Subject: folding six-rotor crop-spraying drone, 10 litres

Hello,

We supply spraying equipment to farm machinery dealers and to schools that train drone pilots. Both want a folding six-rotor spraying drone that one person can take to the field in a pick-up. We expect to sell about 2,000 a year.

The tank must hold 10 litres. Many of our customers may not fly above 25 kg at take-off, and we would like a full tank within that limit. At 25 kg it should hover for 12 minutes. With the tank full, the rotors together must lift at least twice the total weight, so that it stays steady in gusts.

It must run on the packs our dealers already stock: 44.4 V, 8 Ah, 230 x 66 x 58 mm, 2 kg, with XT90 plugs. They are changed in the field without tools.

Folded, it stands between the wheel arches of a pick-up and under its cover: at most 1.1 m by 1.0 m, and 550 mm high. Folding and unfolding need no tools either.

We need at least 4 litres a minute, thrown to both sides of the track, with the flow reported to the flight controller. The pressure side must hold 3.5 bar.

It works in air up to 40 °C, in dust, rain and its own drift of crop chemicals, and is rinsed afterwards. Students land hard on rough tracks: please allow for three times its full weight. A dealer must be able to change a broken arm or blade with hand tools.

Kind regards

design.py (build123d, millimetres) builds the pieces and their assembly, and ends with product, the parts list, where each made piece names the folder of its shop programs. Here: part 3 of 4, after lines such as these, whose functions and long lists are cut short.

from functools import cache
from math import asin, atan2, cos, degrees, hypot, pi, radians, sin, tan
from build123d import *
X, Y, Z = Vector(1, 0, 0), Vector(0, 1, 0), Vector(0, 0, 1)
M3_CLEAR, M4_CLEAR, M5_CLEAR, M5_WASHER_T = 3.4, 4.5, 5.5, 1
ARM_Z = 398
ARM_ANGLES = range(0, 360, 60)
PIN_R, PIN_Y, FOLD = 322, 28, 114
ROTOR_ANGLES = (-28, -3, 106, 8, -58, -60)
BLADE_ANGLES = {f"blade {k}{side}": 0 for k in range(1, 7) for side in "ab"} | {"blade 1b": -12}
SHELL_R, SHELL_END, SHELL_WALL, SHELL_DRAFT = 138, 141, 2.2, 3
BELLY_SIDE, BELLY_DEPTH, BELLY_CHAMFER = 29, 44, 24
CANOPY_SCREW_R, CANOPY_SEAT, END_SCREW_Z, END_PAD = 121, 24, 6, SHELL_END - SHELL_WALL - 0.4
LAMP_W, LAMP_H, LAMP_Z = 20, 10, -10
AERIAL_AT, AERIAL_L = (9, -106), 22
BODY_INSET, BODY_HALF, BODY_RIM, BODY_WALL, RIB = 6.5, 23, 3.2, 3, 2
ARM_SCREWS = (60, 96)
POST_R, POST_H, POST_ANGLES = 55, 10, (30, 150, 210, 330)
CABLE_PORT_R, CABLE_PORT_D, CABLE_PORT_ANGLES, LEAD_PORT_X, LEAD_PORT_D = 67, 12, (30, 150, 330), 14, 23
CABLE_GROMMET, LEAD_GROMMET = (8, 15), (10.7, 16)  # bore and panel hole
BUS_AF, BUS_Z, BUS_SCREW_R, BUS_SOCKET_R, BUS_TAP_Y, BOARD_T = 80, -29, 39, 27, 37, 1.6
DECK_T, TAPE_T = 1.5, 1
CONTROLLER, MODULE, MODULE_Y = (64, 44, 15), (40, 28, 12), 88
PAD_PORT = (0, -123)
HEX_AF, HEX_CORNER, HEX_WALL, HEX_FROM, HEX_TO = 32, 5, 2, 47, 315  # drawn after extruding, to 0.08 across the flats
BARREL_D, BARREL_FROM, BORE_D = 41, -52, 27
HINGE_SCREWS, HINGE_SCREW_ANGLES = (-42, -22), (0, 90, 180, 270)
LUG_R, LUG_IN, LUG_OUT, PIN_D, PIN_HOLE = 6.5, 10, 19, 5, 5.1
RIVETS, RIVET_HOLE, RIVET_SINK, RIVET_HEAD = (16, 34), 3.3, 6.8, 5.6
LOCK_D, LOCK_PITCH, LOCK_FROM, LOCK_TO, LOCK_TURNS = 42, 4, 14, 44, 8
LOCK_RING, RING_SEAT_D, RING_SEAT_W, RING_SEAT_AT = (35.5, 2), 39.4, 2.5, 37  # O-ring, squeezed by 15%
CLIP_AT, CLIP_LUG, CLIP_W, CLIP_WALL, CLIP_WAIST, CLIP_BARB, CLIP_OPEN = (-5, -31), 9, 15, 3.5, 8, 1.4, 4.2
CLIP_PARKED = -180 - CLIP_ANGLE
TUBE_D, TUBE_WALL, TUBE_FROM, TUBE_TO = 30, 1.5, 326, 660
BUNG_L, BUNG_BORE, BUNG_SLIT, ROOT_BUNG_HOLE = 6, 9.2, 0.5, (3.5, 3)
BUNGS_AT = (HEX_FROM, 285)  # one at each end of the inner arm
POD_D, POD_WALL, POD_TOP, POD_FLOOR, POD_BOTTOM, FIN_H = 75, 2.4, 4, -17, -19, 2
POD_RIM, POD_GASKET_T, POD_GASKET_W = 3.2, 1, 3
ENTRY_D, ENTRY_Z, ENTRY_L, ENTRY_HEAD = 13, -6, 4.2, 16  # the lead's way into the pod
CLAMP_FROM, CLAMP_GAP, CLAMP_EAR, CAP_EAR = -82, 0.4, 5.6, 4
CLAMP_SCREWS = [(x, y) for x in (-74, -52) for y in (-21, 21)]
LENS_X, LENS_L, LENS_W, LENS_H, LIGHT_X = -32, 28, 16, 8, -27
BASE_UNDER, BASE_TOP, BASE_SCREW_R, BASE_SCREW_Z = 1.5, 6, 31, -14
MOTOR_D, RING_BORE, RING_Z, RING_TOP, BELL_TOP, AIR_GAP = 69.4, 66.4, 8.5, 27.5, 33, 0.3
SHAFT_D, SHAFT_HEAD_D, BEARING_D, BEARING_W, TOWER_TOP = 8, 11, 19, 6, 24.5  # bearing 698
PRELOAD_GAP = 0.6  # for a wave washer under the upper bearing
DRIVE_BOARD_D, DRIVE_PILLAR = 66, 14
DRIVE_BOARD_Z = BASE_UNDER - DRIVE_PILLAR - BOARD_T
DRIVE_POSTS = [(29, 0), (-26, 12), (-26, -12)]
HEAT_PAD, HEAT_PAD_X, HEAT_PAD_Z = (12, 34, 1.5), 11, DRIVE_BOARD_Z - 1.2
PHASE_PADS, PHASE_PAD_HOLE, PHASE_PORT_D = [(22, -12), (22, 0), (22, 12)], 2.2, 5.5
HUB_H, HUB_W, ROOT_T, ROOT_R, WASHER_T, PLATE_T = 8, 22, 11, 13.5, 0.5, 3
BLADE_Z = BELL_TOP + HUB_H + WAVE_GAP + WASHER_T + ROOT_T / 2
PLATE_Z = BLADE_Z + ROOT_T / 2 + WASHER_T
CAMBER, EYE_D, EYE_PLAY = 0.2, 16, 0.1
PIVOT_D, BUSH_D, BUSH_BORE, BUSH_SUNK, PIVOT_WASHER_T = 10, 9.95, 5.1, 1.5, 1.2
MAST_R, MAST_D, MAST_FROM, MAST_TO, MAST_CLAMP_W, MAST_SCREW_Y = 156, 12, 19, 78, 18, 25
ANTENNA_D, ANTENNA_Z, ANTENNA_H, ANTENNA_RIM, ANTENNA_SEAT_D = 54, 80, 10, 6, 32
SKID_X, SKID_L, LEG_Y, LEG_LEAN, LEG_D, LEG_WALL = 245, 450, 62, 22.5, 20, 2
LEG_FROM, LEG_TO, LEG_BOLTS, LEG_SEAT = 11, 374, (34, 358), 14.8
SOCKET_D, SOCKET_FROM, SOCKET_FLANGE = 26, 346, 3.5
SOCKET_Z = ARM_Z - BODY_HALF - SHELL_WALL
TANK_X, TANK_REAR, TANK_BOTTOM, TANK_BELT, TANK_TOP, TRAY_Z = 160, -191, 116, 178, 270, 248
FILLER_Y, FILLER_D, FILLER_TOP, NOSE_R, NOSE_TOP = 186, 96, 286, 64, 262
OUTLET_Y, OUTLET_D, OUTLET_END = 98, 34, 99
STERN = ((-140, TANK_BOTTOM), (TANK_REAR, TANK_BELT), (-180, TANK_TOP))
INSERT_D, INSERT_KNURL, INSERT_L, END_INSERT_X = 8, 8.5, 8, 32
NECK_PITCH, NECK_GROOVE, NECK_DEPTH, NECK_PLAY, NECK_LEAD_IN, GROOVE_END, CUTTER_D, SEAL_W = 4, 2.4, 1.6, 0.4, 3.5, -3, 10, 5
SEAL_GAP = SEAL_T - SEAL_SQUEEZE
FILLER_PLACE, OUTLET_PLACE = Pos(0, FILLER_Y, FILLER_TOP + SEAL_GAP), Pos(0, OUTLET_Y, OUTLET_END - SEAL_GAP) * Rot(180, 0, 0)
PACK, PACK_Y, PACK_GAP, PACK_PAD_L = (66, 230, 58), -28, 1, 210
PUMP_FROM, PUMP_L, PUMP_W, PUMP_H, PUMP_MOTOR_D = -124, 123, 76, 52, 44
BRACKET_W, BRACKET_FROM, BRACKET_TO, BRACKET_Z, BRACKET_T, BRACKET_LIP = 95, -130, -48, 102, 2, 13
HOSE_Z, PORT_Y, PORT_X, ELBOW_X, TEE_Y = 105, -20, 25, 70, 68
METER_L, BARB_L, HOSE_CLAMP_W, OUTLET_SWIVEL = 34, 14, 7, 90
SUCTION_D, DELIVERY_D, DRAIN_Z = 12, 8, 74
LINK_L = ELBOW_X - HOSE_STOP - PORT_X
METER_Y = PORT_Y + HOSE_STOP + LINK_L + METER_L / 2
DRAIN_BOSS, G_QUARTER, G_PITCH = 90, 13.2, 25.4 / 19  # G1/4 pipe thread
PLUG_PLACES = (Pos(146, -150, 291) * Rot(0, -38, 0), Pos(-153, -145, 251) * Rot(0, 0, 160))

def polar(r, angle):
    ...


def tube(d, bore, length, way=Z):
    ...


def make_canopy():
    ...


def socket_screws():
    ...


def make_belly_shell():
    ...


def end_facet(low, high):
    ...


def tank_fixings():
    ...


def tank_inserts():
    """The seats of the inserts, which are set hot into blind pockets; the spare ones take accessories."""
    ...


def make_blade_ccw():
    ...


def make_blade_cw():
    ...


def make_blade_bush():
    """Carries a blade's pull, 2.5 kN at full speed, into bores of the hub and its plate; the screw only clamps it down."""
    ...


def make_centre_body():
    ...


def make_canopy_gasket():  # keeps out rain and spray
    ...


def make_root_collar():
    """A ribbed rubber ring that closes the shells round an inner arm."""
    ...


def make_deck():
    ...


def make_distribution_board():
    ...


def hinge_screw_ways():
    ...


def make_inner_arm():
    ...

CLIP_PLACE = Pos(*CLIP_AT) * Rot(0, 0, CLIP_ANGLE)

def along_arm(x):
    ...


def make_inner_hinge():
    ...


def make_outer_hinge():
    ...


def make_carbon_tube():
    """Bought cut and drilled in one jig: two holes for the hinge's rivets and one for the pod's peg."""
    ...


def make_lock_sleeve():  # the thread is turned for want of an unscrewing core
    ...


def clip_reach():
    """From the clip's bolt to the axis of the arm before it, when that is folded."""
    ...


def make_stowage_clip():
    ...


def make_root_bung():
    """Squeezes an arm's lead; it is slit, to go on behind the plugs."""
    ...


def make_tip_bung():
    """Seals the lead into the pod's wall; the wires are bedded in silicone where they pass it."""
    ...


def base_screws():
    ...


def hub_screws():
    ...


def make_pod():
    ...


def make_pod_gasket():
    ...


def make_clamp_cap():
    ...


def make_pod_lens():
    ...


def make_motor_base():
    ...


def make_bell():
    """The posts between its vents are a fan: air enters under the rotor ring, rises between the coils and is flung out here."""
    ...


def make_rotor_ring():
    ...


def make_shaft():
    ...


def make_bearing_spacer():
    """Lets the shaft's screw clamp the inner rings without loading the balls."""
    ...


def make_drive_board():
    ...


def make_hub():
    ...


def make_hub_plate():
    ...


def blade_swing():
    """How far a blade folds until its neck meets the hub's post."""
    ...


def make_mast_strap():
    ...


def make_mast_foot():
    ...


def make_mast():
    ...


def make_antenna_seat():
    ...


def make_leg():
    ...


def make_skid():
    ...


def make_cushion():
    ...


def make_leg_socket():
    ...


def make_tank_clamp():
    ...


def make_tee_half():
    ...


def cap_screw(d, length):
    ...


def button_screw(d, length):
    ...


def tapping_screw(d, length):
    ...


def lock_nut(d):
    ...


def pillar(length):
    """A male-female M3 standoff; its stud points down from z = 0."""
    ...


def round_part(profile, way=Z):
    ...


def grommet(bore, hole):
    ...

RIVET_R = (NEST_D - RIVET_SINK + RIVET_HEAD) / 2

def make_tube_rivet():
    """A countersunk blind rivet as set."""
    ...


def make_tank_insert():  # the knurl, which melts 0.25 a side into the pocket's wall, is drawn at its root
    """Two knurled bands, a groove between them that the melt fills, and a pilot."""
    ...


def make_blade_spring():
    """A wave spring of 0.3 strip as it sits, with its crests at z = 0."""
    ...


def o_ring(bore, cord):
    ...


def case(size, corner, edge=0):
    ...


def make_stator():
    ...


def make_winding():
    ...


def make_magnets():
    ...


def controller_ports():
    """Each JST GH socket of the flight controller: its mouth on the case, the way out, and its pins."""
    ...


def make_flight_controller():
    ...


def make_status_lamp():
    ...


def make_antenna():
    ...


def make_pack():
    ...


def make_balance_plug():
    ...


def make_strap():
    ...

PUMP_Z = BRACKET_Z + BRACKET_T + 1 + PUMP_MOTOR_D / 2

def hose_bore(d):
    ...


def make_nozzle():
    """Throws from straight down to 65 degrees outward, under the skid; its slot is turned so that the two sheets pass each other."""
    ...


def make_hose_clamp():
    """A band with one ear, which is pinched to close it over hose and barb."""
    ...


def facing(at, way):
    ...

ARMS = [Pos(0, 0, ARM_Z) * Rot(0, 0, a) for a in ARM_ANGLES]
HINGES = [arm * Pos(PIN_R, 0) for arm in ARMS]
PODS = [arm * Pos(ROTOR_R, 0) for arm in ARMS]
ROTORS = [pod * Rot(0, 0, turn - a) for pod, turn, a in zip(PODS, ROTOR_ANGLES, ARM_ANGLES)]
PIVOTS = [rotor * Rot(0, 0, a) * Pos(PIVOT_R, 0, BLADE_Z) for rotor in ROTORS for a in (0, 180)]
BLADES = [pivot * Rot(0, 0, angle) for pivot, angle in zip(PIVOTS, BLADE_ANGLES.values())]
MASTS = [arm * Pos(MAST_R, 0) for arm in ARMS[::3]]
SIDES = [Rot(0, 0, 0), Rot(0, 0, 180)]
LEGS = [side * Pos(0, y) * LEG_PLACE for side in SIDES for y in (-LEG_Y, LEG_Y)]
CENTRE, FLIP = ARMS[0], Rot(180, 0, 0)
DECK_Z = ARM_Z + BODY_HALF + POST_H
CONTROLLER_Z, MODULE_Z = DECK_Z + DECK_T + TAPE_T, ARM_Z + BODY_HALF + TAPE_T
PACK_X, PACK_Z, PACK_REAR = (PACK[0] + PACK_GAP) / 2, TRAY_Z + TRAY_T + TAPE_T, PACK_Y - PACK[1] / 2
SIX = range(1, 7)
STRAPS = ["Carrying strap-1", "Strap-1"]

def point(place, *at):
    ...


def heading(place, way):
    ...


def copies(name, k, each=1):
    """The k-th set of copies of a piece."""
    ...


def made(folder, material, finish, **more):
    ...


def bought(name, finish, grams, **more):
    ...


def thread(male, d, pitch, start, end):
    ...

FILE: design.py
def piece_list():
    nylon, black, blue, bronze, anodised = "PA6-GF30", "black plastic", "#1565c8 plastic", "#8f7d5e paint", "#1c1c1f anodised"
    stator, pack = "wound stator 6215, 24 slots, 180 rpm/V, 44.4 V 1500 W brushless motor", "lithium polymer battery 12S 44.4 V 8 Ah 25C with balance lead"
    pump = "brushless diaphragm pump 48 V 60 W, 5 L/min, 3.5 bar, IP67, with motor and controller"
    standard = {"ISO4762 M4x12": ["Arm screw"], "ISO4762 M3x35": ["Leg bolt"], "ISO4762 M5x50": ["Hinge pin"], "ISO7040 M5": ["Hinge nut", "Tank nut"],
                "ISO7380 M3x8": ["Hinge screw"], "ISO7380 M3x6": ["Board screw", "Deck screw", "Canopy screw"], "ISO4762 M3x30": ["Clip bolt"],
                "ISO10511 M3": ["Clip nut", "Leg nut", "Tee nut", "Pinch nut", "Mast nut", "Pump nut"], "ISO4762 M3x10": ["Clamp screw"], "ISO4762 M3x20": ["Motor screw"],
                "ISO7380 M3x30": ["Hub screw"], "ISO7380 M4x8": ["Shaft screw", "Tray screw", "Rear screw"], "ISO7380 M5x25": ["Blade screw"], "ISO7089 M5": ["Hinge washer"],
                "ISO4762 M3x14": ["Mast screw", "Tee screw", "Pinch screw"], "ISO7380 M3x10": ["Pump screw"], "ISO7380 M4x20": ["Bracket screw"],
                "ISO7380 M5x40": ["Tank bolt"], "TAPPING 3.9x19": ["Socket screw"], "TAPPING 2.9x9.5": ["Well screw", "End screw"]}
    return {
        "Centre body": made("centre_body", nylon, black),
        "Canopy": made("canopy", "ASA", blue),
        "Belly shell": made("belly_shell", "ASA", blue),
        "Canopy gasket": made("canopy_gasket", "silicone", "grey rubber"),
        "Root collar": made("root_collar", "rubber EPDM", "black rubber"),
        "Deck": made("deck", "aluminium 5052-H32", anodised),
        "Distribution board": made("distribution_board", "FR4", "black"),
        "Inner arm": made("inner_arm", "aluminium 6061-T6", "#c2b49c anodised"),  # 7075 is not extruded hollow
        "Inner hinge": made("inner_hinge", "aluminium A380", "black paint"),
        "Outer hinge": made("outer_hinge", nylon, black),
        "Lock sleeve": made("lock_sleeve", nylon, black),
        "Stowage clip": made("stowage_clip", "PA6", black),
        "Root bung": made("root_bung", "rubber EPDM", "black rubber"),
        "Tip bung": made("tip_bung", "rubber EPDM", "black rubber"),
        "Pod": made("pod", "aluminium A380", bronze),
        "Pod gasket": made("pod_gasket", "silicone", "black rubber"),
        "Clamp cap": made("clamp_cap", "aluminium A380", bronze),
        "Green lens": made("pod_lens", "PC", "#22d04a clear plastic"),
        "Red lens": made("pod_lens", "PC", "#e0502e clear plastic"),
        "Drive board": made("drive_board", "FR4", "green"),
        "Motor base": made("motor_base", "aluminium 6061-T6", anodised),
        "Bell": made("bell", "aluminium 6061-T6", "#8f7d5e anodised"),
        "Rotor ring": made("rotor_ring", "steel C45", "black paint"),
        "Shaft": made("shaft", "stainless steel 420", "stainless steel"),
        "Bearing spacer": made("bearing_spacer", "aluminium 6061-T6", "aluminium"),
        "Blade bush": made("blade_bush", "aluminium 6061-T6", anodised),
        "Hub": made("hub", "aluminium 6061-T6", "#c9a468 anodised"),
        "Hub plate": made("hub_plate", "aluminium 6061-T6", "#c9a468 anodised"),
        "Blade CW": made("blade_cw", nylon, "#33373d plastic"),
        "Blade CCW": made("blade_ccw", nylon, "#33373d plastic"),
        "Mast foot": made("mast_foot", nylon, black),
        "Mast strap": made("mast_strap", nylon, black),
        "Mast": made("mast", "aluminium 6061-T6", "#4d4841 anodised"),
        "Antenna seat": made("antenna_seat", "ASA", black),
        "Leg socket": made("leg_socket", nylon, black),
        "Leg": made("leg", "aluminium 7075-T6", anodised),
        "Skid": made("skid", "aluminium 7075-T6", anodised),
        "Tee half": made("tee_half", nylon, black),
        "Cushion": made("cushion", "foam", "dark grey foam"),
        "Tank clamp": made("tank_clamp", nylon, "#9a8b70 plastic"),
        "Tank": made("tank", "HDPE", "white plastic"),
        "Filler neck": made("filler_neck", "HDPE", "white plastic"),
        "Outlet neck": made("outlet_neck", "HDPE", "white plastic"),
        "Filler cap": made("filler_cap", "PP", black),
        "Outlet cap": made("outlet_cap", "PP", black, threads=[thread(False, G_QUARTER, G_PITCH, Z * (OUTLET_END - SEAL_GAP - DRAIN_BOSS), Z * 0)]),
        "Filler seal": made("filler_seal", "rubber EPDM", "black rubber"),
        "Outlet seal": made("outlet_seal", "rubber FKM", "black rubber"),
        "Tether ring": made("tether_ring", "rubber EPDM", "black rubber"),
        "Battery tray": made("battery_tray", "aluminium 5052-H32", anodised),
        "Rear plate": made("rear_plate", "aluminium 5052-H32", "#6a6c72 anodised"),
        "Pump bracket": made("pump_bracket", "aluminium 5052-H32", anodised),
        "Carbon tube": bought(f"roll-wrapped carbon tube 30 x 27 x {TUBE_TO - TUBE_FROM}, drilled", "#2b2d30 plastic", 70, material="carbon fibre"),
        "Tube rivet": bought("countersunk blind rivet 3.2 x 8", "aluminium", 0.2, material="aluminium 5052-H32", set=True),
        "Lock ring": {"bought": "ORING {}x{}".format(*LOCK_RING), "material": "rubber EPDM"},
        "Stator": bought(stator, "steel", 148, material="electrical steel M270-35A"),
        "Winding": bought(stator, "copper", 82, material="copper"),
        "Magnets": bought("motor rotor magnets, 28 arcs N45SH 15 x 6 x 1.9 in a locating cage", "nickel", 35),
        "Bearing outer": {"bought": "BEARING 698"},
        "Bearing inner": {"bought": "BEARING 698"},
        "Bearing spring": bought("wave washer 15 x 18.7 for a 698 bearing, 20 N", "steel", 0.2, material="spring steel", flexible=True),
        "Phase seal": bought("silicone single-wire seal 3.3 x 6 x 4", "black rubber", 0.1, material="silicone"),
        "Shaft washer": bought("stainless washer 4.3 x 11 x 1", "stainless steel", 0.6, material="stainless steel 304"),
        "Board pillar": bought(f"male-female pillar M3 x {DRIVE_PILLAR}", "brass", 2, material="brass C360",
                               threads=[thread(True, 3, 0.5, Z * 0, Z * -4), thread(False, 3, 0.5, Z * DRIVE_PILLAR, Z * (DRIVE_PILLAR - 6))]),
        "Deck pillar": bought("male-female pillar M3 x 10", "brass", 1.7, material="brass C360", threads=[thread(True, 3, 0.5, Z * 0, Z * -4), thread(False, 3, 0.5, Z * POST_H, Z * 4)]),
        "Thermal pad": bought("silicone thermal pad 12 x 34 x 1.5, 3 W/mK", "grey rubber", 1.3, material="silicone"),
        "Friction washer": bought("nylon friction washer 16 x 22 x 0.5", "white plastic", 0.1, material="PA6"),
        "Blade spring": bought("stainless wave spring 16.3 x 21.5, 2.8 free, 62 N at 1.6", "stainless steel", 0.5, material="spring steel", flexible=True),
        "Blade screw washer": bought("wide washer DIN 9021, 5.3 x 15 x 1.2", "stainless steel", 1.5, material="stainless steel 304"),
        "Body insert": {"bought": "INSERT M3x5"},
        "Flight controller": bought("flight controller 5 V 3 W with gyroscopes, accelerometers and barometer", "#3a3d42 paint", 85),
        "Controller tape": bought("damping foam tape 60 x 40 x 1", "grey foam", 1, material="foam"),
        "Power module": bought("power module 60 V to 5 V 3 A with fuse and voltage sense", black, 35),
        "Receiver": bought("radio receiver 2.4 GHz 5 V 1 W", black, 20),
        "Module tape": bought("damping foam tape 36 x 24 x 1", "grey foam", 0.4, material="foam"),
        "Status lamp": bought("status LED module 5 V 0.5 W", "#d8dcd0 plastic", 8),
        "Aerial": bought("stub aerial 2.4 GHz, snap-in, with coaxial lead", "black rubber", 4, material="TPE"),
        "Antenna": bought("GNSS antenna with compass 5 V 0.5 W", "#efe8c8 plastic", 42),
        "Cable grommet": bought("slit grommet {} x {}".format(*CABLE_GROMMET), "black rubber", 1, material="rubber EPDM"),
        "Lead grommet": bought("grommet {} x {}".format(*LEAD_GROMMET), "black rubber", 1.3, material="rubber EPDM"),
        "Skid plug": bought("ribbed tube plug 20 x 2", black, 2, material="LDPE"),
        "Tank insert": bought(f"heat-set insert M4 x {INSERT_L}, knurled {INSERT_KNURL} for a hole of {INSERT_D}", "stainless steel", 2.4, material="stainless steel 304",
                              threads=[thread(False, 4, 0.7, Z * 0, Z * -INSERT_L)]),
        "Tank washer": bought("rubber-faced sealing washer 5.3 x 18 x 2.5", black, 2.5),
        "Strainer": bought("filler strainer basket 80 x 45, 30 mesh", "white plastic", 14, material="PP"),
        "Vent valve": bought("snap-in duckbill vent valve for a 4 mm hole, bore 2.4", "black rubber", 0.4, material="rubber FKM"),
        "Outlet filter": bought("filter disc 25, 50 mesh", "stainless steel", 2, material="stainless steel 304"),
        "Pack": bought(pack, "#1c1d20 plastic", 1990),  # the long, low pattern; packs of 195 x 77 x 66 lie between the outer slots of the tray
        "Balance plug": bought(pack, "white plastic", 4),
        "Pack pad": bought("self-adhesive anti-slip mat 66 x 210 x 1", "black rubber", 16, material="silicone"),
        "Strap": bought("hook-and-loop battery strap 20 x 550", "black fabric", 11, material="fabric"),
        "Carrying strap": bought("hook-and-loop battery strap 20 x 550 with a sewn-on carrying loop of stiff webbing", "black fabric", 26, material="fabric"),
        "Pump": bought(pump, black, 258),
        "Pump rotor": bought(pump, "steel", 80),
        "Bracket spacer": bought("nylon spacer 4.3 x 8 x 12", black, 0.5, material="PA6"),
        "Outlet elbow": bought("push-in swivel elbow G1/4 to 12", black, 22, threads=[thread(True, G_QUARTER, G_PITCH, Z * (DRAIN_BOSS - DRAIN_Z), Z * (DRAIN_BOSS - DRAIN_Z + 6.5))]),
        "Suction elbow": bought("push-in elbow 12", black, 20),
        "Delivery elbow": bought("push-in reducing elbow 12 to 8", black, 15),
        "Hose tee": bought("push-in tee 8", black, 12),
        "Flow meter": bought("turbine flow meter 5 V, 0.3 to 6 L/min, 8 mm barbs", black, 40),
        "Nozzle": bought("off-centre flat spray tip OC-06 in a holder with lug, drip stop and 8 mm stem", black, 16),  # the pair passes the pump's 5 L/min at 3.3 bar
        "Suction hose": bought("PU hose 12 x 8, 210 long", "clear", 16, material="TPU"),
        "Suction link": bought(f"PU hose 12 x 8, {LINK_L} long", "clear", 3, material="TPU"),
        "Delivery hose": bought("PU hose 8 x 5, 135 long", "clear", 5, material="TPU"),
        "Delivery link": bought(f"PU pressure hose 12 x 8, {LINK_L} long", "clear", 3, material="TPU"),
        "Hose clip": bought("nylon P-clip 8", "white plastic", 1, material="PA6"),
        "Hose clamp": bought(f"stainless single-ear clamp for 12 mm hose, {HOSE_CLAMP_W} wide", "stainless steel", 1.5, material="stainless steel 304", flexible=True),
        **{name: {"bought": size, "finish": "stainless steel"} for size, names in standard.items() for name in names},
    }


def blades(k):
    return copies("Blade CW" if k % 2 else "Blade CCW", (k + 1) // 2, 2)


def lens(k):
    return ("Red lens-1", "Green lens-1", "Green lens-2", "Red lens-2", "Green lens-3", "Green lens-4")[k - 1]


def sets(k, counts):
    return [copy for name, each in counts.items() for copy in copies(name, k, each)]


def body_list():
    bodies = {"frame": ["Centre body-1"], "pump rotor": ["Pump rotor-1"], "filler cap": ["Filler cap-1", "Filler seal-1", "Vent valve-1"]}
    for k in SIX:
        bodies[f"arm {k}"] = [lens(k)] + sets(k, {"Outer hinge": 1, "Carbon tube": 1, "Tip bung": 1, "Pod": 1, "Clamp cap": 1, "Clamp screw": 4, "Thermal pad": 1, "Drive board": 1,
                                                  "Board pillar": 3, "Board screw": 3, "Motor base": 1, "Motor screw": 4, "Stator": 1, "Winding": 1, "Bearing outer": 2,
                                                  "Tube rivet": 2, "Pod gasket": 1, "Phase seal": 3, "Bearing spring": 1})
        bodies[f"sleeve {k}"], bodies[f"stowage clip {k}"] = [f"Lock sleeve-{k}", f"Lock ring-{k}"], copies("Stowage clip", k)
        bodies[f"rotor {k}"] = sets(k, {"Bell": 1, "Rotor ring": 1, "Magnets": 1, "Shaft": 1, "Bearing inner": 2, "Shaft washer": 1, "Shaft screw": 1, "Hub": 1, "Hub plate": 1,
                                        "Bearing spacer": 1, "Hub screw": 4, "Blade bush": 2, "Friction washer": 4, "Blade spring": 2, "Blade screw": 2, "Blade screw washer": 2})
        bodies[f"blade {k}a"], bodies[f"blade {k}b"] = ([copy] for copy in blades(k))
    return bodies


def join_list():
    """The joins other than threads. The halves of the tees and of the mast clamps are drawn onto their tubes by bolts and nuts."""
    joins = []  # every screw into metal is set with thread locker, which is not listed
    for k in SIX:
        joins += [[f"{a}-{k}", f"{b}-{k}", how] for a, b, how in (
            ("Root collar", "Inner arm", "press"), ("Carbon tube", "Outer hinge", "glue"), ("Tip bung", "Pod", "press"),
            ("Pod", "Carbon tube", "clamp"), ("Clamp cap", "Carbon tube", "clamp"), ("Stator", "Motor base", "glue"), ("Shaft", "Bell", "press"),
            ("Rotor ring", "Bell", "press"), ("Magnets", "Rotor ring", "glue"))] + [[lens(k), f"Pod-{k}", "glue"]]
        joins += [[f"Rotor ring-{k}", f"Bell-{k}", "glue"]]  # it is pressed on with retaining compound, which bonds seat and shoulder
        joins += [[f"Thermal pad-{k}", f"Pod-{k}", "glue"]]  # sticks by its own tack
        joins += [[ring, f"Motor base-{k}", "glue"] for ring in copies("Bearing outer", k, 2)]  # retaining compound, which cures with the wave washer pressing
        joins += [[seal, f"Motor base-{k}", "press"] for seal in copies("Phase seal", k, 3)]
        joins += [[bung, f"Inner arm-{k}", "press"] for bung in copies("Root bung", k, 2)]
        joins += [[rivet, f"Carbon tube-{k}", "stake"] for rivet in copies("Tube rivet", k, 2)]
    for k in (1, 2):
        joins += [[f"{a}-{k}", f"{b}-{k}", "glue"] for a, b in (("Mast", "Mast foot"), ("Antenna seat", "Mast"), ("Antenna", "Antenna seat"))]
        joins += [[end, f"Skid-{k}", "press"] for end in sets(k, {"Cushion": 2, "Skid plug": 2})]  # the plugs grip by ribs
        joins += [[f"Module tape-{k}", other, "glue"] for other in ("Centre body-1", ("Power module-1", "Receiver-1")[k - 1])]
        joins += [[f"Balance plug-{k}", f"Pack-{k}", "glue"]]  # its lead is taped to the pack
        joins += [[strap, f"Pack-{k}", "tie"] for strap in STRAPS]  # closed by hook and loop
    joins += [[f"Tank clamp-{k}", f"Leg-{k}", "clamp"] for k in range(1, 5)] + [[mat, "Battery tray-1", "glue"] for mat in copies("Pack pad", 1, 2)]
    joins += [[insert, "Centre body-1", "press"] for insert in copies("Body insert", 1, 10)]  # knurled and set hot
    joins += [[insert, "Tank-1", "press"] for insert in copies("Tank insert", 1, len(tank_inserts()))]  # pressed in hot, as the rotational mould holds no inserts
    joins += [[copy, "Tank-1", "weld"] for copy in ("Filler neck-1", "Outlet neck-1")]
    joins += [["Controller tape-1", "Deck-1", "glue"], ["Controller tape-1", "Flight controller-1", "glue"], ["Status lamp-1", "Belly shell-1", "glue"],
              ["Tether ring-1", "Filler neck-1", "press"], ["Outlet filter-1", "Outlet seal-1", "press"], ["Outlet seal-1", "Outlet cap-1", "press"],
              ["Filler seal-1", "Filler cap-1", "press"], ["Vent valve-1", "Filler cap-1", "snap"]]
    joins += [[copy, "Belly shell-1", "snap"] for copy in sets(1, {"Cable grommet": 3, "Lead grommet": 2, "Aerial": 1})]
    line = ["Outlet elbow-1", "Suction hose-1", "Flow meter-1", "Suction link-1", "Suction elbow-1", "Suction link-2", "Pump-1", "Delivery link-1", "Delivery elbow-1",
            "Delivery hose-1", "Hose tee-1", "Nozzle-1"]
    joins += [[f"Hose clamp-{k}", held, "press"] for k, held in enumerate(("Suction link-2", "Suction link-1", "Delivery link-1", "Suction hose-1"), 1)]  # pinched over the barbs
    return joins + [[a, b, "press"] for a, b in zip(line, line[1:])] + [["Nozzle-2", "Hose tee-1", "press"]]  # each held by a collet and sealed by an O-ring, or pushed onto barbs at the pump and flow meter


def stowed_rotors(turns=0):
    """Each hub square to its arm, after so many turns in its own direction."""
    return {f"rotor {k}": (90 + a - turn) % 360 + 360 * turns * (-1) ** k for k, a, turn in zip(SIX, ARM_ANGLES, ROTOR_ANGLES)}


def blade_range(name):
    return [way * blade_swing() - BLADE_ANGLES[name] for way in (-1, 1)]


FOLDED_BLADES = {name: (90 if name.endswith("a") else -90) - angle for name, angle in BLADE_ANGLES.items()}
UNLOCKED = 360 * LOCK_TURNS


def jaws(angle, *clips):
    return {f"clip {k} {jaw}": angle for k in clips for jaw in ("upper", "lower")}


def joint_list():
    joints = []
    for k, hinge, pod in zip(SIX, HINGES, PODS):
        n, up = k % 6 + 1, [0, 0, 1]
        joints += [{"name": f"fold {k}", "type": "hinge", "on": "frame", "moves": f"arm {k}", "at": point(hinge, 0, PIN_Y), "axis": up, "range": [0, FOLD],
                    "after": {**stowed_rotors(), **FOLDED_BLADES, f"lock {k}": UNLOCKED, f"lock {n}": UNLOCKED, f"fold {n}": 90, **jaws(CLIP_OPEN, n)}},
                   {"name": f"lock {k}", "type": "screw", "on": f"arm {k}", "moves": f"sleeve {k}", "at": point(hinge, LOCK_FROM, 0), "axis": heading(hinge, X),
                    "pitch": LOCK_PITCH, "range": [0, UNLOCKED], "holds_by": [f"Lock ring-{k}", f"Outer hinge-{k}"], "comes_out": True},  # leaves its thread, but stays captive on the tube
                   {"name": f"swivel {k}", "type": "hinge", "on": "frame", "moves": f"stowage clip {k}", "at": point(hinge, *CLIP_AT), "axis": up, "range": [CLIP_PARKED, 0],
                    "holds_by": [f"Stowage clip-{k}", f"Inner hinge-{k}"]},
                   {"name": f"rotor {k}", "type": "hinge", "on": f"arm {k}", "moves": f"rotor {k}", "at": point(pod, 0, 0, TOWER_TOP / 2), "axis": up}]
        joints += [{"name": f"blade {k}{side}", "type": "hinge", "on": f"rotor {k}", "moves": f"blade {k}{side}", "at": point(pivot, 0, 0), "axis": up,
                    "range": blade_range(f"blade {k}{side}"), "holds_by": [washer, copy]}
                   for side, pivot, copy, washer in zip("ab", PIVOTS[2 * k - 2:], blades(k), copies("Friction washer", k, 4)[::2])]
    return joints + [{"name": "pump", "type": "hinge", "on": "frame", "moves": "pump rotor", "at": [0, PUMP_FROM + 30, PUMP_Z], "axis": [0, 1, 0]},
                     {"name": "filler", "type": "screw", "on": "frame", "moves": "filler cap", "at": [0, FILLER_Y, FILLER_TOP], "axis": [0, 0, 1], "pitch": NECK_PITCH, "range": [0, 1620], "comes_out": True}]


def jaw_list():
    """Both jaws of each stowage clip spring over the folded tube: 34 N at each barb when dry, and 1.0% of strain at the root."""
    root = clip_reach() - 14
    return [{"name": name, "of": f"Stowage clip-{k}", "box": [[root - 3, -CLIP_W, min(9 * side, 25 * side)], [root + TUBE_D + 3, CLIP_W, max(9 * side, 25 * side)]],
             "at": point(hinge * CLIP_PLACE, root, 0, 9 * side), "axis": heading(hinge * CLIP_PLACE, Y * -side), "range": [0, CLIP_OPEN]}
            for k, hinge in zip(SIX, HINGES) for name, side in zip(jaws(0, k), (1, -1))]


def stop_list():
    stops = []
    for k in SIX:
        stops += [{"joint": f"fold {k}", "at": 0, "between": [f"Outer hinge-{k}", f"Inner hinge-{k}"]},
                  {"joint": f"fold {k}", "at": FOLD, "between": [f"Carbon tube-{k}", f"Stowage clip-{k % 6 + 1}"]}]
        stops += [{"joint": f"swivel {k}", "at": end, "between": [f"Stowage clip-{k}", f"Inner hinge-{k}"]} for end in (CLIP_PARKED, 0)]
        stops += [{"joint": f"blade {k}{side}", "at": end, "between": [copy, f"Hub-{k}"]} for side, copy in zip("ab", blades(k)) for end in blade_range(f"blade {k}{side}")]
    return stops


def put(names, way=None, travel=60, **more):
    step = {"put": [names] if isinstance(names, str) else names, **more}
    return step if way is None else {**step, "from": list(way), "travel": travel}


def screwed_on(name, place, pitch, turns, travel=40):
    return put(name, path=[heading(place, Z * pitch * turns), heading(place, Z * travel)], lead=pitch, at=point(place, 0, 0))


def group(name, *steps):
    return {"group": name, "steps": list(steps)}

def arm_steps(k):
    """A drive is closed with its lead on; the plugs are drawn through the arm, the slit bungs go in behind them, and the arm into the body."""
    hinge = HINGES[k - 1]
    out, back = heading(hinge, X), heading(hinge, -X)
    bearings = list(zip(copies("Bearing outer", k, 2), copies("Bearing inner", k, 2)))
    return [
        group(f"bell {k}", put(f"Bell-{k}"), put(f"Shaft-{k}", Z), put(f"Rotor ring-{k}", -Z), put(f"Magnets-{k}", -Z)),
        group(f"motor {k}", put(f"Motor base-{k}"), put(copies("Phase seal", k, 3), -Z), put([f"Stator-{k}", f"Winding-{k}"], Z), put(list(bearings[0]), -Z),
              put([f"Bearing spacer-{k}", f"Bearing spring-{k}"], Z), put(list(bearings[1]), Z), put(f"@bell {k}", Z), put(f"Shaft washer-{k}", -Z), put(f"Shaft screw-{k}", -Z),
              put(copies("Board pillar", k, 3), -Z), put(f"Drive board-{k}", -Z), put(copies("Board screw", k, 3), -Z)),
        group(f"drive {k}", put(f"Pod-{k}"), put(lens(k), -Z), put(f"Tip bung-{k}", path=[heading(hinge, X * -8), heading(hinge, Z * 40)]),
              put([f"Thermal pad-{k}", f"Pod gasket-{k}"], Z), put(f"@motor {k}", Z), put(copies("Motor screw", k, 4), -Z)),
        group(f"outer arm {k}", put(f"Outer hinge-{k}"), put(f"Carbon tube-{k}", out), put(copies("Tube rivet", k, 2), heading(hinge, -Y))),
        group(f"sleeve {k}", put(f"Lock sleeve-{k}"), put(f"Lock ring-{k}", out)),
        group(f"folding arm {k}", put(f"Inner arm-{k}"), put(f"Root collar-{k}", back, 110), put(f"Inner hinge-{k}", out),
              *[put(copies("Hinge screw", 4 * k - 3 + i, 2), heading(hinge, way)) for i, way in enumerate(hinge_screw_ways())],
              put(f"@outer arm {k}", out), put(f"Hinge washer-{2 * k - 1}", Z), put(f"Hinge pin-{k}", Z), put(f"Hinge washer-{2 * k}", -Z), put(f"Hinge nut-{k}", -Z),
              screwed_on(f"@sleeve {k}", hinge * along_arm(0), LOCK_PITCH, LOCK_TURNS, 310),
              put(f"Stowage clip-{k}", heading(hinge * CLIP_PLACE, X)), put(f"Clip bolt-{k}", Z), put(f"Clip nut-{k}", -Z),
              put(f"@drive {k}", -Z, 80), put(f"Clamp cap-{k}", Z), put(copies("Clamp screw", k, 4), Z), put(f"Root bung-{2 * k}", back, 280), put(f"Root bung-{2 * k - 1}", back)),
        put(f"@folding arm {k}", out, 110), put(copies("Arm screw", k, 2), Z)]


def gear_steps(k):
    legs = (2 * k - 1, 2 * k)
    place = LEGS[legs[0] - 1]
    down, out, back = heading(place, -Z), heading(place, X), heading(place, -X)
    ends = [(heading(place, way), n) for way, n in zip((-Y, Y), legs)]
    return [
        put(copies("Leg socket", k, 2), -Z), put(copies("Socket screw", k, 8), -Z),
        group(f"gear {k}", put(f"Skid-{k}"), put([f"Tee half-{2 * n}" for n in legs], back), put(copies("Leg", k, 2), out), put([f"Tee half-{2 * n - 1}" for n in legs], out),
              put(copies("Tee screw", k, 4) + [f"Leg bolt-{2 * n - 1}" for n in legs], out), put(copies("Tee nut", k, 4) + [f"Leg nut-{2 * n - 1}" for n in legs], back),
              put(copies("Tank clamp", k, 2), heading(place, Z), 200), put(copies("Pinch screw", k, 2), out), put(copies("Pinch nut", k, 2), back),
              *[put(f"{name}-{n}", way, 150) for name in ("Skid plug", "Cushion") for way, n in ends]),
        put(f"@gear {k}", down), put([f"Leg bolt-{2 * n}" for n in legs], out, 35), put([f"Leg nut-{2 * n}" for n in legs], path=[[6.5 * v for v in back], [60 * v for v in down]])]


def tank_steps():
    seats, rear = {}, end_facet(*STERN[1:]).z_dir
    for copy, seat in zip(copies("Tank insert", 1, len(tank_inserts())), tank_inserts()):
        seats.setdefault(tuple(round(v, 5) for v in seat.z_dir), []).append(copy)
    return [
        group("pump set", put("Pump bracket-1"), put(["Pump-1", "Pump rotor-1"], Z), put(copies("Pump screw", 1, 4), -Z), put(copies("Pump nut", 1, 4), Z),
              put("Suction link-2", -X), put("Hose clamp-1", -X), put("Suction elbow-1", -X), put("Suction link-1", Y), put("Hose clamp-2", Y), put("Flow meter-1", Y),
              put("Delivery link-1", X), put("Hose clamp-3", X), put("Delivery elbow-1", X)),
        group("outlet", put("Outlet cap-1"), put("Outlet seal-1", Z), put("Outlet filter-1", Z)),
        group("lid", put("Filler cap-1"), put("Vent valve-1", -Z), put("Filler seal-1", -Z)),
        group("nozzle set", put("Hose tee-1"), put("Nozzle-1", X), put("Nozzle-2", -X)),
        group("tank set", put("Tank-1"), *[put(names, way) for way, names in seats.items()], put("Filler neck-1", Z), put("Outlet neck-1", -Z),
              put("Battery tray-1", Z), put(copies("Pack pad", 1, 2), Z), put(copies("Tray screw", 1, 3), Z),
              put(["Rear plate-1", "Hose clip-1"], rear), put(copies("Rear screw", 1, 2), rear),
              screwed_on("@outlet", OUTLET_PLACE, NECK_PITCH, 4), put("Outlet elbow-1", -Z),
              put(copies("Bracket spacer", 1, 4), -Z), put("@pump set", -Z, 100), put("@nozzle set", -Z), put(copies("Bracket screw", 1, 6), -Z),
              put(["Suction hose-1", "Delivery hose-1"], in_place="threaded"), put("Hose clamp-4", in_place="threaded"),
              put("Tether ring-1", Z), put("Strainer-1", Z), screwed_on("@lid", FILLER_PLACE, NECK_PITCH, 5)),
        put("@tank set", -Z, 320), put(copies("Tank washer", 1, 4), -Z), put(copies("Tank bolt", 1, 4), -Z),
        *[put(f"Tank nut-{k}", path=[[0, 0, 8], [0, -y / 2, 0], [x / 2, 0, 0]]) for k, (x, y) in enumerate(tank_fixings(), 1)]]


def order_list():
    steps = [put("Centre body-1"), put(copies("Body insert", 1, 10), Z), group("bus", put("Distribution board-1")), put("@bus", Z, 70), put(copies("Well screw", 1, 4), Z, 70)]
    for k in SIX:
        steps += arm_steps(k)
    steps += [group("belly", put("Belly shell-1"), put(sets(1, {"Lead grommet": 2, "Aerial": 1}), -Z), put("Status lamp-1", path=[[0, 20, 0], [0, 0, 40]])),
              put("@belly", -Z), *gear_steps(1), *gear_steps(2), *tank_steps(),
              put(copies("Deck pillar", 1, 4), Z), put("Deck-1", Z), put(copies("Deck screw", 1, 4), Z), put(["Controller tape-1"] + copies("Module tape", 1, 2), Z),
              put(["Flight controller-1", "Power module-1", "Receiver-1"], Z),
              put(copies("Mast foot", 1, 2), Z), put(copies("Mast strap", 1, 2), -Z, 25), put(copies("Mast screw", 1, 4), Z), put(copies("Mast nut", 1, 4), -Z, 25),
              put(copies("Mast", 1, 2), Z), put(copies("Antenna seat", 1, 2), Z), put(copies("Antenna", 1, 2), Z), put(copies("Cable grommet", 1, 3), -Z, 15)]
    for k in (1, 2):
        steps.append(put([f"Pack-{k}", f"Balance plug-{k}"], path=[[0, 0, 3], [0, -300, 0]]))
    steps += [put(STRAPS, in_place="threaded"), put("Canopy gasket-1", Z), put("Canopy-1", path=[[0, 0, 43], [0, 60, 0], [0, 0, 80]]),
              put(copies("Canopy screw", 1, 6), Z), put("End screw-1", Y), put("End screw-2", -Y)]
    washers = copies("Friction washer", 1, 24)
    return steps + [put(names, Z) for names in (copies("Hub", 1, 6), copies("Blade bush", 1, 12), copies("Blade spring", 1, 12), washers[::2], [copy for k in SIX for copy in blades(k)], washers[1::2],
                                                copies("Hub plate", 1, 6), copies("Hub screw", 1, 24), copies("Blade screw washer", 1, 12), copies("Blade screw", 1, 12))]


# Wiring; points are where the fitter leads a run

HOVER_AMPS = 86  # with the tank brim full; the packs stand in parallel, so each plug carries half


def lead_end(on, place, at, out, **more):
    return {"on": on, "by": "lead", "at": point(place, *at), "out": heading(place, Vector(out).normalized()), **more}


def controller_end(port):
    mouth, way, pins = controller_ports()[port]
    return {"on": "Flight controller-1", "by": f"JST GH {pins}", "at": point(Pos(0, 0, CONTROLLER_Z), *mouth), "out": list(way), "row": list(Z.cross(way)),
            "keyed": f"marker sleeve {port}", "after": "Flight controller-1"}


def bus_end(ref, **more):
    return {"board": "Distribution board-1", "ref": ref, **more}


def hold(place, at, along, **by):
    return {**by, "at": point(place, *at), "along": heading(place, along)}


def led(place, *points):
    return [point(place, *at) for at in points]


def pin_to_pin(a, b, size, *cores):
    return [[net, f"{a}.{pin}", f"{b}.{pin}", f"{size} {colour}", amps] for pin, (net, colour, amps) in enumerate(cores, 1)]


def arm_harnesses(k):
    arm, pod, board, soldered, plugged = ARMS[k - 1], PODS[k - 1], f"Drive board-{k}", f"Board screw-{3 * k}", f"Arm screw-{2 * k}"
    (x, y, _), way, _ = controller_ports()[f"M{k}"]
    slack = [(r, *polar(7.3, 35 + 90 * i)) for i, r in enumerate(range(PIN_R, 640, 24))]  # the turns pay out as the arm folds
    lead = {"name": f"Arm {k}", "after": f"@motor {k}",
            "ends": {"bus": bus_end(f"J1{k}", after=plugged, keyed="all six sockets are alike"), "fc": controller_end(f"M{k}"),
                     "drive": {"board": board, "ref": "J1", "out": heading(pod, (-0.96, 0, 0.28))}},
            "holds": {**{name: hold(arm, (r + BUNG_L / 2, *ROOT_BUNG_HOLE), X, by=bung, after=bung) for name, r, bung in zip(("root", "hinge"), BUNGS_AT, copies("Root bung", k, 2))},
                      "tip": hold(pod, (ENTRY_L - (POD_D + BUNG_L) / 2, 0, ENTRY_Z), X, by=f"Tip bung-{k}")},
            "runs": [["bus", 55, *led(arm, (16, 19, 9), (28, 9, 10)), "root"], {"via": ["root", BUNGS_AT[1] - BUNGS_AT[0], "hinge", 418, *led(arm, *slack), "tip"], "cover": "braid"},
                     ["tip", 25, "drive"], {"via": ["fc", (60, 75, 55)[k % 3], *led(CENTRE, (x, y + 10 * way.Y, 38), (x, y + 8 * way.Y, 26)), point(arm, 35, 6.5, 15), "root"], "cover": "twisted"}],
            "wires": [[f"ARM{k}>VBAT", "bus.2", "drive.1", "AWG12 silicone red", HOVER_AMPS / 6], ["GND", "bus.1", "drive.2", "AWG12 silicone black", HOVER_AMPS / 6],
                      ["PWM", "fc.1", "drive.3", "AWG26 silicone white", 0.01], ["GND>SGND", "fc.2", "drive.4", "AWG26 silicone black", 0.01]]}
    return [lead] + [{"name": f"Motor {k} phase {phase}", "after": soldered,
                      "ends": {"coil": lead_end(f"Winding-{k}", pod, (*at, BASE_TOP + 0.5), -Z), "pad": {"board": board, "ref": f"J{n}", "out": list(Z)}},
                      "holds": {"seal": hold(pod, (*at, POD_TOP), Z, by=seal)},
                      "runs": [["coil", 2.5, "seal", 15.5, "pad"]], "wires": [[phase, "coil.1", "pad.1", "AWG14 silicone black", 22]]}
                     for n, (phase, at, seal) in enumerate(zip("UVW", PHASE_PADS, copies("Phase seal", k, 3)), 2)]


def pack_harnesses(k):
    """A pack's own lead, and the aircraft's lead from that plug round the leg and along the belly to the distribution board."""
    side, place, leg = (1, -1)[k - 1], PLUG_PLACES[k - 1], (1, 4)[k - 1]
    cores = [(f"PACK{k}", "red", HOVER_AMPS / 2), ("GND", "black", HOVER_AMPS / 2)]
    plug = {"by": "XT90", "at": point(place, 0, 0), "row": heading(place, Z), "keyed": "either pack fits either side"}  # XT90-S: its leading resistor charges the drives without a spark
    over_tank, loop = (([84, [84, -156, 270], [108, -155, 268]], [118, [170, -136, 318], [152, -108, 323]]),
                       ([91, [-84, -154, 270], [-112, -160, 258]], [145, [-190, -126, 274], [-172, -108, 303], [-146, -90, 312]]))[k - 1]
    return [{"name": f"Pack lead {k}", "after": f"Pack-{k}",
             "ends": {"pack": lead_end(f"Pack-{k}", Pos(0, PACK_REAR, PACK_Z), (side * 60, 0, 22), (side, -1, 0)),
                      "plug": {**plug, "out": heading(place, -X), "mates": f"Feed {k}.plug"}},
             "runs": [["pack", *over_tank, "plug"]], "wires": pin_to_pin("pack", "plug", "AWG10 silicone", *cores)},
            {"name": f"Feed {k}", "after": "Distribution board-1",
             "ends": {"plug": {**plug, "out": heading(place, X), "mates": f"Pack lead {k}.plug", "after": f"Pack-{k}", "fitted_in_place": True},
                      "bus": bus_end(f"J{k}", out=[0, 0, -1])},
             "holds": {"leg": hold(LEGS[leg - 1], (LEG_D / 2 + 5.6, 0, (321, 312)[k - 1]), Y * side, by="tape", on=f"Leg-{leg}", after=f"Pack-{k}"),
                       "under": hold(CENTRE, (side * 88, 0, -BELLY_DEPTH - 5.8), X * -side, by="tape", on="Belly shell-1", after="@belly"),
                       "belly": hold(CENTRE, (side * LEAD_PORT_X, 0, SHELL_WALL / 2 - BELLY_DEPTH), Z, by=f"Lead grommet-{k}", after="@belly")},
             "runs": [["plug", *loop, "leg"], {"via": ["leg", (100, 105)[k - 1], [side * 130, -24, 336], "under", 89, [side * 32, 0, 337], "belly"], "cover": "braid"}, ["belly", 13, "bus"]],
             "wires": pin_to_pin("plug", "bus", "AWG10 silicone", *cores)}]


def through_body(sx, sy, aside=0):
    """Up through a belly grommet and the port above it."""
    x, y = polar(CABLE_PORT_R, POST_ANGLES[0] + aside)
    return led(CENTRE, *[(sx * x, sy * y, z) for z in (-BELLY_DEPTH, 0, 20)])


def antenna_harness(k):
    side = (1, -1)[k - 1]
    mast = CENTRE * Pos(side * MAST_R, 0)
    under = [(side * x, y, z) for x, y, z in ((MAST_R + 12, 22, 22), (MAST_R + 13, 25, -10), (140, 24, -46), (100, 24, -54), (70, 29, -60))]
    return {"name": f"Antenna {k}", "after": f"Antenna-{k}",
            "ends": {"antenna": lead_end(f"Antenna-{k}", mast, (0, 21, ANTENNA_Z), -Z), "fc": {**controller_end(f"GNSS {k}"), "after": f"Antenna-{k}"}},
            "holds": {"mast": hold(mast, (0, MAST_D / 2 + 1.6, 48), Z, tie=f"Mast-{k}")},
            "runs": [["antenna", 37, "mast", 340, *led(CENTRE, *under), *through_body(side, 1, 2), *led(CENTRE, (side * 60, 27, 39), (side * 50, 15, 43.5)), "fc"]],
            "cables": [{"kind": "4x0.08 twisted cable", "d": 3, "from": "antenna", "to": "fc",
                        "cores": [[net, str(n), str(n), colour, 0.1] for n, (net, colour) in enumerate((("+5V", "red"), ("CANH", "white"), ("CANL", "blue"), ("GND", "black")), 1)]}]}


def spray_harnesses():
    ties = [{name: hold(LEGS[leg - 1], (-LEG_D / 2 - d / 2, 0, z), Z, tie=f"Leg-{leg}") for name, z in (("low", 270), ("high", 305))} for leg, d in ((1, 5), (3, 3))]
    round_tank = [[4, -138, 127], [16, -146, 116], [35, -141, 110], [70, -133, 111], [115, -120, 143], [159, -104, 173], [163, -90, 200], [143, -78, 236]]
    pump = {"name": "Pump", "after": "Flight controller-1",
            "ends": {"pump": lead_end("Pump-1", Pos(0, PUMP_FROM, PUMP_Z), (0, 0, 0), -Y), "bus": bus_end("J22", keyed="marker sleeve pump"), "fc": controller_end("pump")},
            "holds": {**ties[0], "fork": hold(CENTRE, (*polar(CABLE_PORT_R, POST_ANGLES[3]), 20), Z)},
            "runs": [{"via": ["pump", 325, *round_tank, "low", 35, "high", 165, [100, -54, 325], [70, -39, 334], *through_body(1, -1)[:2], "fork"], "cover": "sleeve"},
                     ["fork", 100, *led(CENTRE, (48, -42, 31), (12, -41, 30), (0, -BUS_TAP_Y, 12)), "bus"], ["fork", 55, *led(CENTRE, (58, -27, 39), (48, -14, 43.5)), "fc"]],
            "wires": [["VPUMP", "bus.2", "pump.1", "AWG20 silicone red", 1.4], ["GND", "bus.1", "pump.2", "AWG20 silicone black", 1.4],
                      ["SPEED", "fc.1", "pump.3", "AWG26 silicone white", 0.01], ["GND", "fc.2", "pump.4", "AWG26 silicone black", 0.01]]}
    flow = {"name": "Flow meter", "after": "Flight controller-1",
            "ends": {"meter": lead_end("Flow meter-1", Pos(-ELBOW_X, METER_Y, HOSE_Z), (-16, 0, 4), -X), "fc": controller_end("flow")},
            "holds": {**ties[1], "tank": {"by": "tape", "on": "Tank-1", "at": [-114, METER_Y, 145.5], "along": [-0.83, 0, 0.56]}},
            "runs": [{"via": ["meter", 50, "tank", 165, [-159, 38, 174], [-161, 39, 200], [-143, 46, 236], "low", 35, "high", 230, [-100, 54, 325], [-72, 40, 334], *through_body(-1, 1, -2),
                              *led(CENTRE, (-63, 20, 35), (-52, 2, 43.5)), "fc"], "cover": "sleeve"}],
            "wires": pin_to_pin("meter", "fc", "AWG28", ("+5V", "red", 0.02), ("PULSE", "yellow", 0.01), ("GND", "black", 0.02))}
    return [pump, flow]


def avionics_harnesses():
    near, z, (port_x, port_y) = MODULE_Y - MODULE[1] / 2, BODY_HALF + TAPE_T + MODULE[2] / 2, PAD_PORT

    def to_controller(name, unit, port, length, points, *cores):
        return {"name": name, "ends": {"unit": unit, "fc": controller_end(port)}, "runs": [{"via": ["unit", length, *led(CENTRE, *points), "fc"], "cover": "twisted"}],
                "wires": pin_to_pin("unit", "fc", "AWG28", *cores)}

    harnesses = [
        {"name": "Module feed", "ends": {"bus": bus_end("J21", keyed="marker sleeve module"), "unit": lead_end("Power module-1", CENTRE, (-8, near, z), -Y)},
         "runs": [["bus", 75, point(CENTRE, -3, 43, 26), "unit"]], "wires": pin_to_pin("bus", "unit", "AWG20 silicone", ("GND", "black", 0.2), ("VAUX", "red", 0.2))},
        to_controller("Five volts", lead_end("Power module-1", CENTRE, (8, near, z), -Y), "power", 55, [(3, 50, 42)],
                      ("+5V", "red", 0.6), ("+5V", "red", 0.6), ("VOLTS", "yellow", 0.01), ("GOOD", "white", 0.01), ("GND", "black", 0.6), ("GND", "black", 0.6)),
        to_controller("Radio", lead_end("Receiver-1", CENTRE, (-5, -near, z), Y), "radio", 55, [(-5, -50, 42)], ("+5V", "red", 0.2), ("SBUS", "white", 0.01), ("GND", "black", 0.2)),
        to_controller("Lamp", lead_end("Status lamp-1", CENTRE, (2, 11 - SHELL_END, LAMP_Z), Y), "lamp", 155, [(port_x + 2, port_y, 0), (10, -120, 24), (25, -100, 27), (24, -72, 31), (7, -45, 43)],
                      ("+5V", "red", 0.1), ("SCL", "yellow", 0.01), ("SDA", "white", 0.01), ("GND", "black", 0.1)),
        {"name": "Aerial", "ends": {"aerial": lead_end("Aerial-1", CENTRE, (*AERIAL_AT, 5 - BELLY_DEPTH), Z),
                                    "receiver": {"on": "Receiver-1", "by": "U.FL", "at": [-8, -MODULE_Y - 9, MODULE_Z + MODULE[2]], "out": list(Z), "exit": [0, -1, 0]}},
         "runs": [["aerial", 105, *led(CENTRE, (4, -116, -27), (port_x - 3, port_y + 1, -12), (port_x - 3, port_y, 18), (-7, -113, 35)), "receiver"]],
         "cables": [{"kind": "coax", "d": 1.13, "from": "aerial", "to": "receiver"}]}]
    return [{**harness, "after": "Flight controller-1"} for harness in harnesses]


def harness_list():
    return ([harness for k in SIX for harness in arm_harnesses(k)] + pack_harnesses(1) + pack_harnesses(2) + [antenna_harness(k) for k in (1, 2)]
            + spray_harnesses() + avionics_harnesses())


if __name__ == "__main__":
    centre_body, canopy, belly_shell, canopy_gasket, deck = make_centre_body(), make_canopy(), make_belly_shell(), make_canopy_gasket(), make_deck()
    root_collar, inner_arm, root_bung, tip_bung = make_root_collar(), make_inner_arm(), make_root_bung(), make_tip_bung()
    inner_hinge, outer_hinge, lock_sleeve, stowage_clip = make_inner_hinge(), make_outer_hinge(), make_lock_sleeve(), make_stowage_clip()
    pod, clamp_cap, pod_lens, drive_board, motor_base = make_pod(), make_clamp_cap(), make_pod_lens(), make_drive_board(), make_motor_base()
    stator, winding, magnets, rotor_ring, bell, shaft = make_stator(), make_winding(), make_magnets(), make_rotor_ring(), make_bell(), make_shaft()
    bearing_spacer, hub, hub_plate, blade_cw, blade_ccw, blade_bush = make_bearing_spacer(), make_hub(), make_hub_plate(), make_blade_cw(), make_blade_ccw(), make_blade_bush()
    mast_foot, mast_strap, mast, antenna_seat, antenna = make_mast_foot(), make_mast_strap(), make_mast(), make_antenna_seat(), make_antenna()
    leg_socket, leg, skid, tee_half, cushion, tank_clamp = make_leg_socket(), make_leg(), make_skid(), make_tee_half(), make_cushion(), make_tank_clamp()
    pack, balance_plug, strap, nozzle = make_pack(), make_balance_plug(), make_strap(), make_nozzle()
    carbon_tube, tube_rivet, lock_ring, pod_gasket = make_carbon_tube(), make_tube_rivet(), o_ring(*LOCK_RING), make_pod_gasket()
    blade_spring, blade_washer, bearing_spring, phase_seal = make_blade_spring(), tube(15, 5.3, PIVOT_WASHER_T), tube(18.7, 15, PRELOAD_GAP + 0.2), tube(6, 3.3, 4, -Z)
    bearing_outer, bearing_inner = tube(BEARING_D, 12, BEARING_W), tube(11.5, SHAFT_D, BEARING_W)
    shaft_washer, friction_washer, m5_washer, tank_washer = tube(11, 4.3, 1), tube(HUB_W, EYE_D, WASHER_T), tube(10, 5.3, M5_WASHER_T), tube(18, 5.3, 2.5)
    body_insert, spacer = tube(4, 3, 5, -Z), tube(8, 4.3, TANK_BOTTOM - BRACKET_Z - BRACKET_T)
    suction_link, delivery_link = (tube(SUCTION_D, hose_bore(SUCTION_D), LINK_L) for _ in range(2))
    tank_insert, hose_clamp = make_tank_insert(), make_hose_clamp()
    plug_r = LEG_D / 2 - LEG_WALL + 0.04
    skid_plug = round_part([(0, 2), (LEG_D / 2 - 1, 2), (LEG_D / 2 - 0.3, 0), (plug_r, 0), (plug_r, -9), (plug_r - 0.6, -10), (6, -10), (6, 0), (0, 0)])
    aerial = round_part([(0, -AERIAL_L), (3, -AERIAL_L), (4, 2 - AERIAL_L), (4.5, -3), (6, 0), (3.2, 0), (3.2, SHELL_WALL), (3.9, SHELL_WALL), (2.5, 5), (0, 5)])
    board_pillar, deck_pillar, cable_grommet, lead_grommet = pillar(DRIVE_PILLAR), pillar(POST_H), grommet(*CABLE_GROMMET), grommet(*LEAD_GROMMET)
    thermal_pad, module, module_tape, pack_pad = case(HEAT_PAD, 1), case(MODULE, 3, 1.5), case((36, 24, TAPE_T), 1), case((PACK[0], PACK_PAD_L, TAPE_T), 3)
    m3x10, m3x14, m3x20, m3x30, m3x35, m4x12, m5x50 = (cap_screw(*size) for size in ((3, 10), (3, 14), (3, 20), (3, 30), (3, 35), (4, 12), (5, 50)))
    b3x6, b3x8, b3x10, b3x30, b4x8, b4x20, b5x25, b5x40 = (button_screw(*size) for size in ((3, 6), (3, 8), (3, 10), (3, 30), (4, 8), (4, 20), (5, 25), (5, 40)))
    small_tapper, socket_screw = tapping_screw(2.9, 9.5), tapping_screw(3.9, 19)
    m3_nut, m5_nut = lock_nut(3), lock_nut(5)
    plate_seat, clip_seat = Location(tank_inserts()[3]), Location(tank_inserts()[0])

    assembly = Compound(children=[
        CENTRE * centre_body,  # Centre body-1
        CENTRE * canopy,  # Canopy-1
        CENTRE * belly_shell,  # Belly shell-1
        Pos(0, 0, ARM_Z + BODY_HALF) * canopy_gasket,  # Canopy gasket-1
        *[arm * Pos(CANOPY_SCREW_R, 0, CANOPY_SEAT) * body_insert for arm in ARMS],  # Body insert
        *[Pos(*polar(POST_R, a), ARM_Z + BODY_HALF) * body_insert for a in POST_ANGLES],  # Body insert
        *[arm * Pos(CANOPY_SCREW_R, 0, CANOPY_SEAT + SHELL_WALL) * b3x6 for arm in ARMS],  # Canopy screw
        *[CENTRE * facing(way * (SHELL_END - 0.3) + Z * END_SCREW_Z, way) * small_tapper for way in (Y, -Y)],  # End screw
        Pos(0, 0, ARM_Z + BUS_Z) * make_distribution_board(),  # Distribution board-1
        *[Pos(*polar(BUS_SCREW_R, a), ARM_Z + BUS_Z + BOARD_T) * small_tapper for a in POST_ANGLES],  # Well screw
        *[Pos(*polar(POST_R, a), ARM_Z + BODY_HALF) * deck_pillar for a in POST_ANGLES],  # Deck pillar
        Pos(0, 0, DECK_Z) * deck,  # Deck-1
        *[Pos(*polar(POST_R, a), DECK_Z + DECK_T) * b3x6 for a in POST_ANGLES],  # Deck screw
        Pos(0, 0, DECK_Z + DECK_T) * case((60, 40, TAPE_T), 1),  # Controller tape-1
        Pos(0, 0, CONTROLLER_Z) * make_flight_controller(),  # Flight controller-1
        *[Pos(0, y, MODULE_Z - TAPE_T) * module_tape for y in (MODULE_Y, -MODULE_Y)],  # Module tape
        Pos(0, MODULE_Y, MODULE_Z) * module,  # Power module-1
        Pos(0, -MODULE_Y, MODULE_Z) * module,  # Receiver-1
        CENTRE * make_status_lamp(),  # Status lamp-1
        Pos(*AERIAL_AT, ARM_Z - BELLY_DEPTH) * aerial,  # Aerial-1
        *[Pos(*polar(CABLE_PORT_R, a), ARM_Z - BELLY_DEPTH) * cable_grommet for a in CABLE_PORT_ANGLES],  # Cable grommet
        *[Pos(x, 0, ARM_Z - BELLY_DEPTH) * lead_grommet for x in (LEAD_PORT_X, -LEAD_PORT_X)],  # Lead grommet
        *[arm * Pos(HEX_FROM, 0) * inner_arm for arm in ARMS],  # Inner arm
        *[arm * along_arm(r) * root_bung for arm in ARMS for r in BUNGS_AT],  # Root bung
        *[arm * Pos(SHELL_R, 0) * root_collar for arm in ARMS],  # Root collar
        *[arm * Pos(r, 0, CANOPY_SEAT) * m4x12 for arm in ARMS for r in ARM_SCREWS],  # Arm screw
        *[hinge * inner_hinge for hinge in HINGES],  # Inner hinge
        *[hinge * facing(X * x + way * BARREL_D / 2, way) * b3x8 for hinge in HINGES for way in hinge_screw_ways() for x in HINGE_SCREWS],  # Hinge screw
        *[hinge * outer_hinge for hinge in HINGES],  # Outer hinge
        *[hinge * facing(Y * PIN_Y + way * LUG_OUT, way) * m5_washer for hinge in HINGES for way in (Z, -Z)],  # Hinge washer
        *[hinge * Pos(0, PIN_Y, LUG_OUT + M5_WASHER_T) * m5x50 for hinge in HINGES],  # Hinge pin
        *[hinge * Pos(0, PIN_Y, -LUG_OUT - M5_WASHER_T) * FLIP * m5_nut for hinge in HINGES],  # Hinge nut
        *[hinge * Pos(LOCK_FROM, 0) * lock_sleeve for hinge in HINGES],  # Lock sleeve
        *[hinge * along_arm(LOCK_FROM + RING_SEAT_AT + RING_SEAT_W / 2) * lock_ring for hinge in HINGES],  # Lock ring
        *[hinge * CLIP_PLACE * stowage_clip for hinge in HINGES],  # Stowage clip
        *[hinge * CLIP_PLACE * Pos(0, 0, CLIP_LUG + CLIP_WALL) * m3x30 for hinge in HINGES],  # Clip bolt
        *[hinge * CLIP_PLACE * Pos(0, 0, -CLIP_LUG - CLIP_WALL) * FLIP * m3_nut for hinge in HINGES],  # Clip nut
        *[arm * Pos(TUBE_FROM, 0) * carbon_tube for arm in ARMS],  # Carbon tube
        *[hinge * facing((x, -RIVET_R, 0), -Y) * tube_rivet for hinge in HINGES for x in RIVETS],  # Tube rivet
        *[place * facing((-POD_D / 2, 0, ENTRY_Z), X) * tip_bung for place in PODS],  # Tip bung
        *[place * pod for place in PODS],  # Pod
        *[place * Pos(0, 0, POD_RIM) * pod_gasket for place in PODS],  # Pod gasket
        *[place * clamp_cap for place in PODS],  # Clamp cap
        *[place * Pos(*at, CLAMP_GAP + CAP_EAR) * m3x10 for place in PODS for at in CLAMP_SCREWS],  # Clamp screw
        *[PODS[i] * Pos(LENS_X, 0, POD_BOTTOM - FIN_H) * pod_lens for i in (1, 2, 4, 5)],  # Green lens
        *[place * Pos(LENS_X, 0, POD_BOTTOM - FIN_H) * pod_lens for place in PODS[::3]],  # Red lens
        *[place * Pos(HEAT_PAD_X, 0, HEAT_PAD_Z) * thermal_pad for place in PODS],  # Thermal pad
        *[place * Pos(0, 0, DRIVE_BOARD_Z) * drive_board for place in PODS],  # Drive board
        *[place * Pos(*at, BASE_UNDER) * FLIP * board_pillar for place in PODS for at in DRIVE_POSTS],  # Board pillar
        *[place * Pos(*at, DRIVE_BOARD_Z) * FLIP * b3x6 for place in PODS for at in DRIVE_POSTS],  # Board screw
        *[place * motor_base for place in PODS],  # Motor base
        *[place * Pos(*at, BASE_TOP) * phase_seal for place in PODS for at in PHASE_PADS],  # Phase seal
        *[place * Pos(*at, BASE_SCREW_Z) * FLIP * m3x20 for place in PODS for at in base_screws()],  # Motor screw
        *[place * stator for place in PODS],  # Stator
        *[place * winding for place in PODS],  # Winding
        *[place * Pos(0, 0, z) * bearing_outer for place in PODS for z in (BASE_UNDER, TOWER_TOP - BEARING_W)],  # Bearing outer
        *[place * Pos(0, 0, z) * bearing_inner for place in PODS for z in (BASE_UNDER, TOWER_TOP - BEARING_W)],  # Bearing inner
        *[place * Pos(0, 0, BASE_UNDER + BEARING_W) * bearing_spacer for place in PODS],  # Bearing spacer
        *[place * Pos(0, 0, TOWER_TOP - BEARING_W - PRELOAD_GAP) * bearing_spring for place in PODS],  # Bearing spring
        *[rotor * shaft for rotor in ROTORS],  # Shaft
        *[rotor * Pos(0, 0, BASE_UNDER) * FLIP * shaft_washer for rotor in ROTORS],  # Shaft washer
        *[rotor * Pos(0, 0, BASE_UNDER - 1) * FLIP * b4x8 for rotor in ROTORS],  # Shaft screw
        *[rotor * bell for rotor in ROTORS],  # Bell
        *[rotor * Pos(0, 0, RING_Z) * rotor_ring for rotor in ROTORS],  # Rotor ring
        *[rotor * magnets for rotor in ROTORS],  # Magnets
        *[rotor * Pos(0, 0, BELL_TOP) * hub for rotor in ROTORS],  # Hub
        *[rotor * Pos(0, 0, PLATE_Z) * hub_plate for rotor in ROTORS],  # Hub plate
        *[rotor * Pos(*at, PLATE_Z + PLATE_T) * b3x30 for rotor in ROTORS for at in hub_screws()],  # Hub screw
        *[place * blade_cw for i, place in enumerate(BLADES) if i % 4 < 2],  # Blade CW
        *[place * blade_ccw for i, place in enumerate(BLADES) if i % 4 > 1],  # Blade CCW
        *[pivot * Pos(0, 0, BELL_TOP + HUB_H - BUSH_SUNK - BLADE_Z) * blade_bush for pivot in PIVOTS],  # Blade bush
        *[pivot * Pos(0, 0, z) * friction_washer for pivot in PIVOTS for z in (-ROOT_T / 2 - WASHER_T, ROOT_T / 2)],  # Friction washer
        *[pivot * Pos(0, 0, -ROOT_T / 2 - WASHER_T) * blade_spring for pivot in PIVOTS],  # Blade spring
        *[pivot * Pos(0, 0, PLATE_Z + PLATE_T - BLADE_Z) * blade_washer for pivot in PIVOTS],  # Blade screw washer
        *[pivot * Pos(0, 0, PLATE_Z + PLATE_T + PIVOT_WASHER_T - BLADE_Z) * b5x25 for pivot in PIVOTS],  # Blade screw
        *[place * mast_foot for place in MASTS],  # Mast foot
        *[place * FLIP * mast_strap for place in MASTS],  # Mast strap
        *[place * Pos(0, y, CLAMP_GAP + CAP_EAR) * m3x14 for place in MASTS for y in (-MAST_SCREW_Y, MAST_SCREW_Y)],  # Mast screw
        *[place * FLIP * Pos(0, y, CLAMP_GAP + CAP_EAR) * m3_nut for place in MASTS for y in (-MAST_SCREW_Y, MAST_SCREW_Y)],  # Mast nut
        *[place * Pos(0, 0, MAST_FROM) * mast for place in MASTS],  # Mast
        *[place * Pos(0, 0, MAST_TO) * antenna_seat for place in MASTS],  # Antenna seat
        *[place * Pos(0, 0, ANTENNA_Z) * antenna for place in MASTS],  # Antenna
        *[place * leg_socket for place in LEGS],  # Leg socket
        *[Pos(*at, SOCKET_Z - SOCKET_FLANGE) * FLIP * socket_screw for at in socket_screws()],  # Socket screw
        *[place * Pos(0, 0, LEG_FROM) * leg for place in LEGS],  # Leg
        *[place * facing((LEG_SEAT, 0, z), X) * m3x35 for place in LEGS for z in LEG_BOLTS],  # Leg bolt
        *[place * facing((-LEG_SEAT, 0, z), -X) * m3_nut for place in LEGS for z in LEG_BOLTS],  # Leg nut
        *[place * side * tee_half for place in LEGS for side in SIDES],  # Tee half
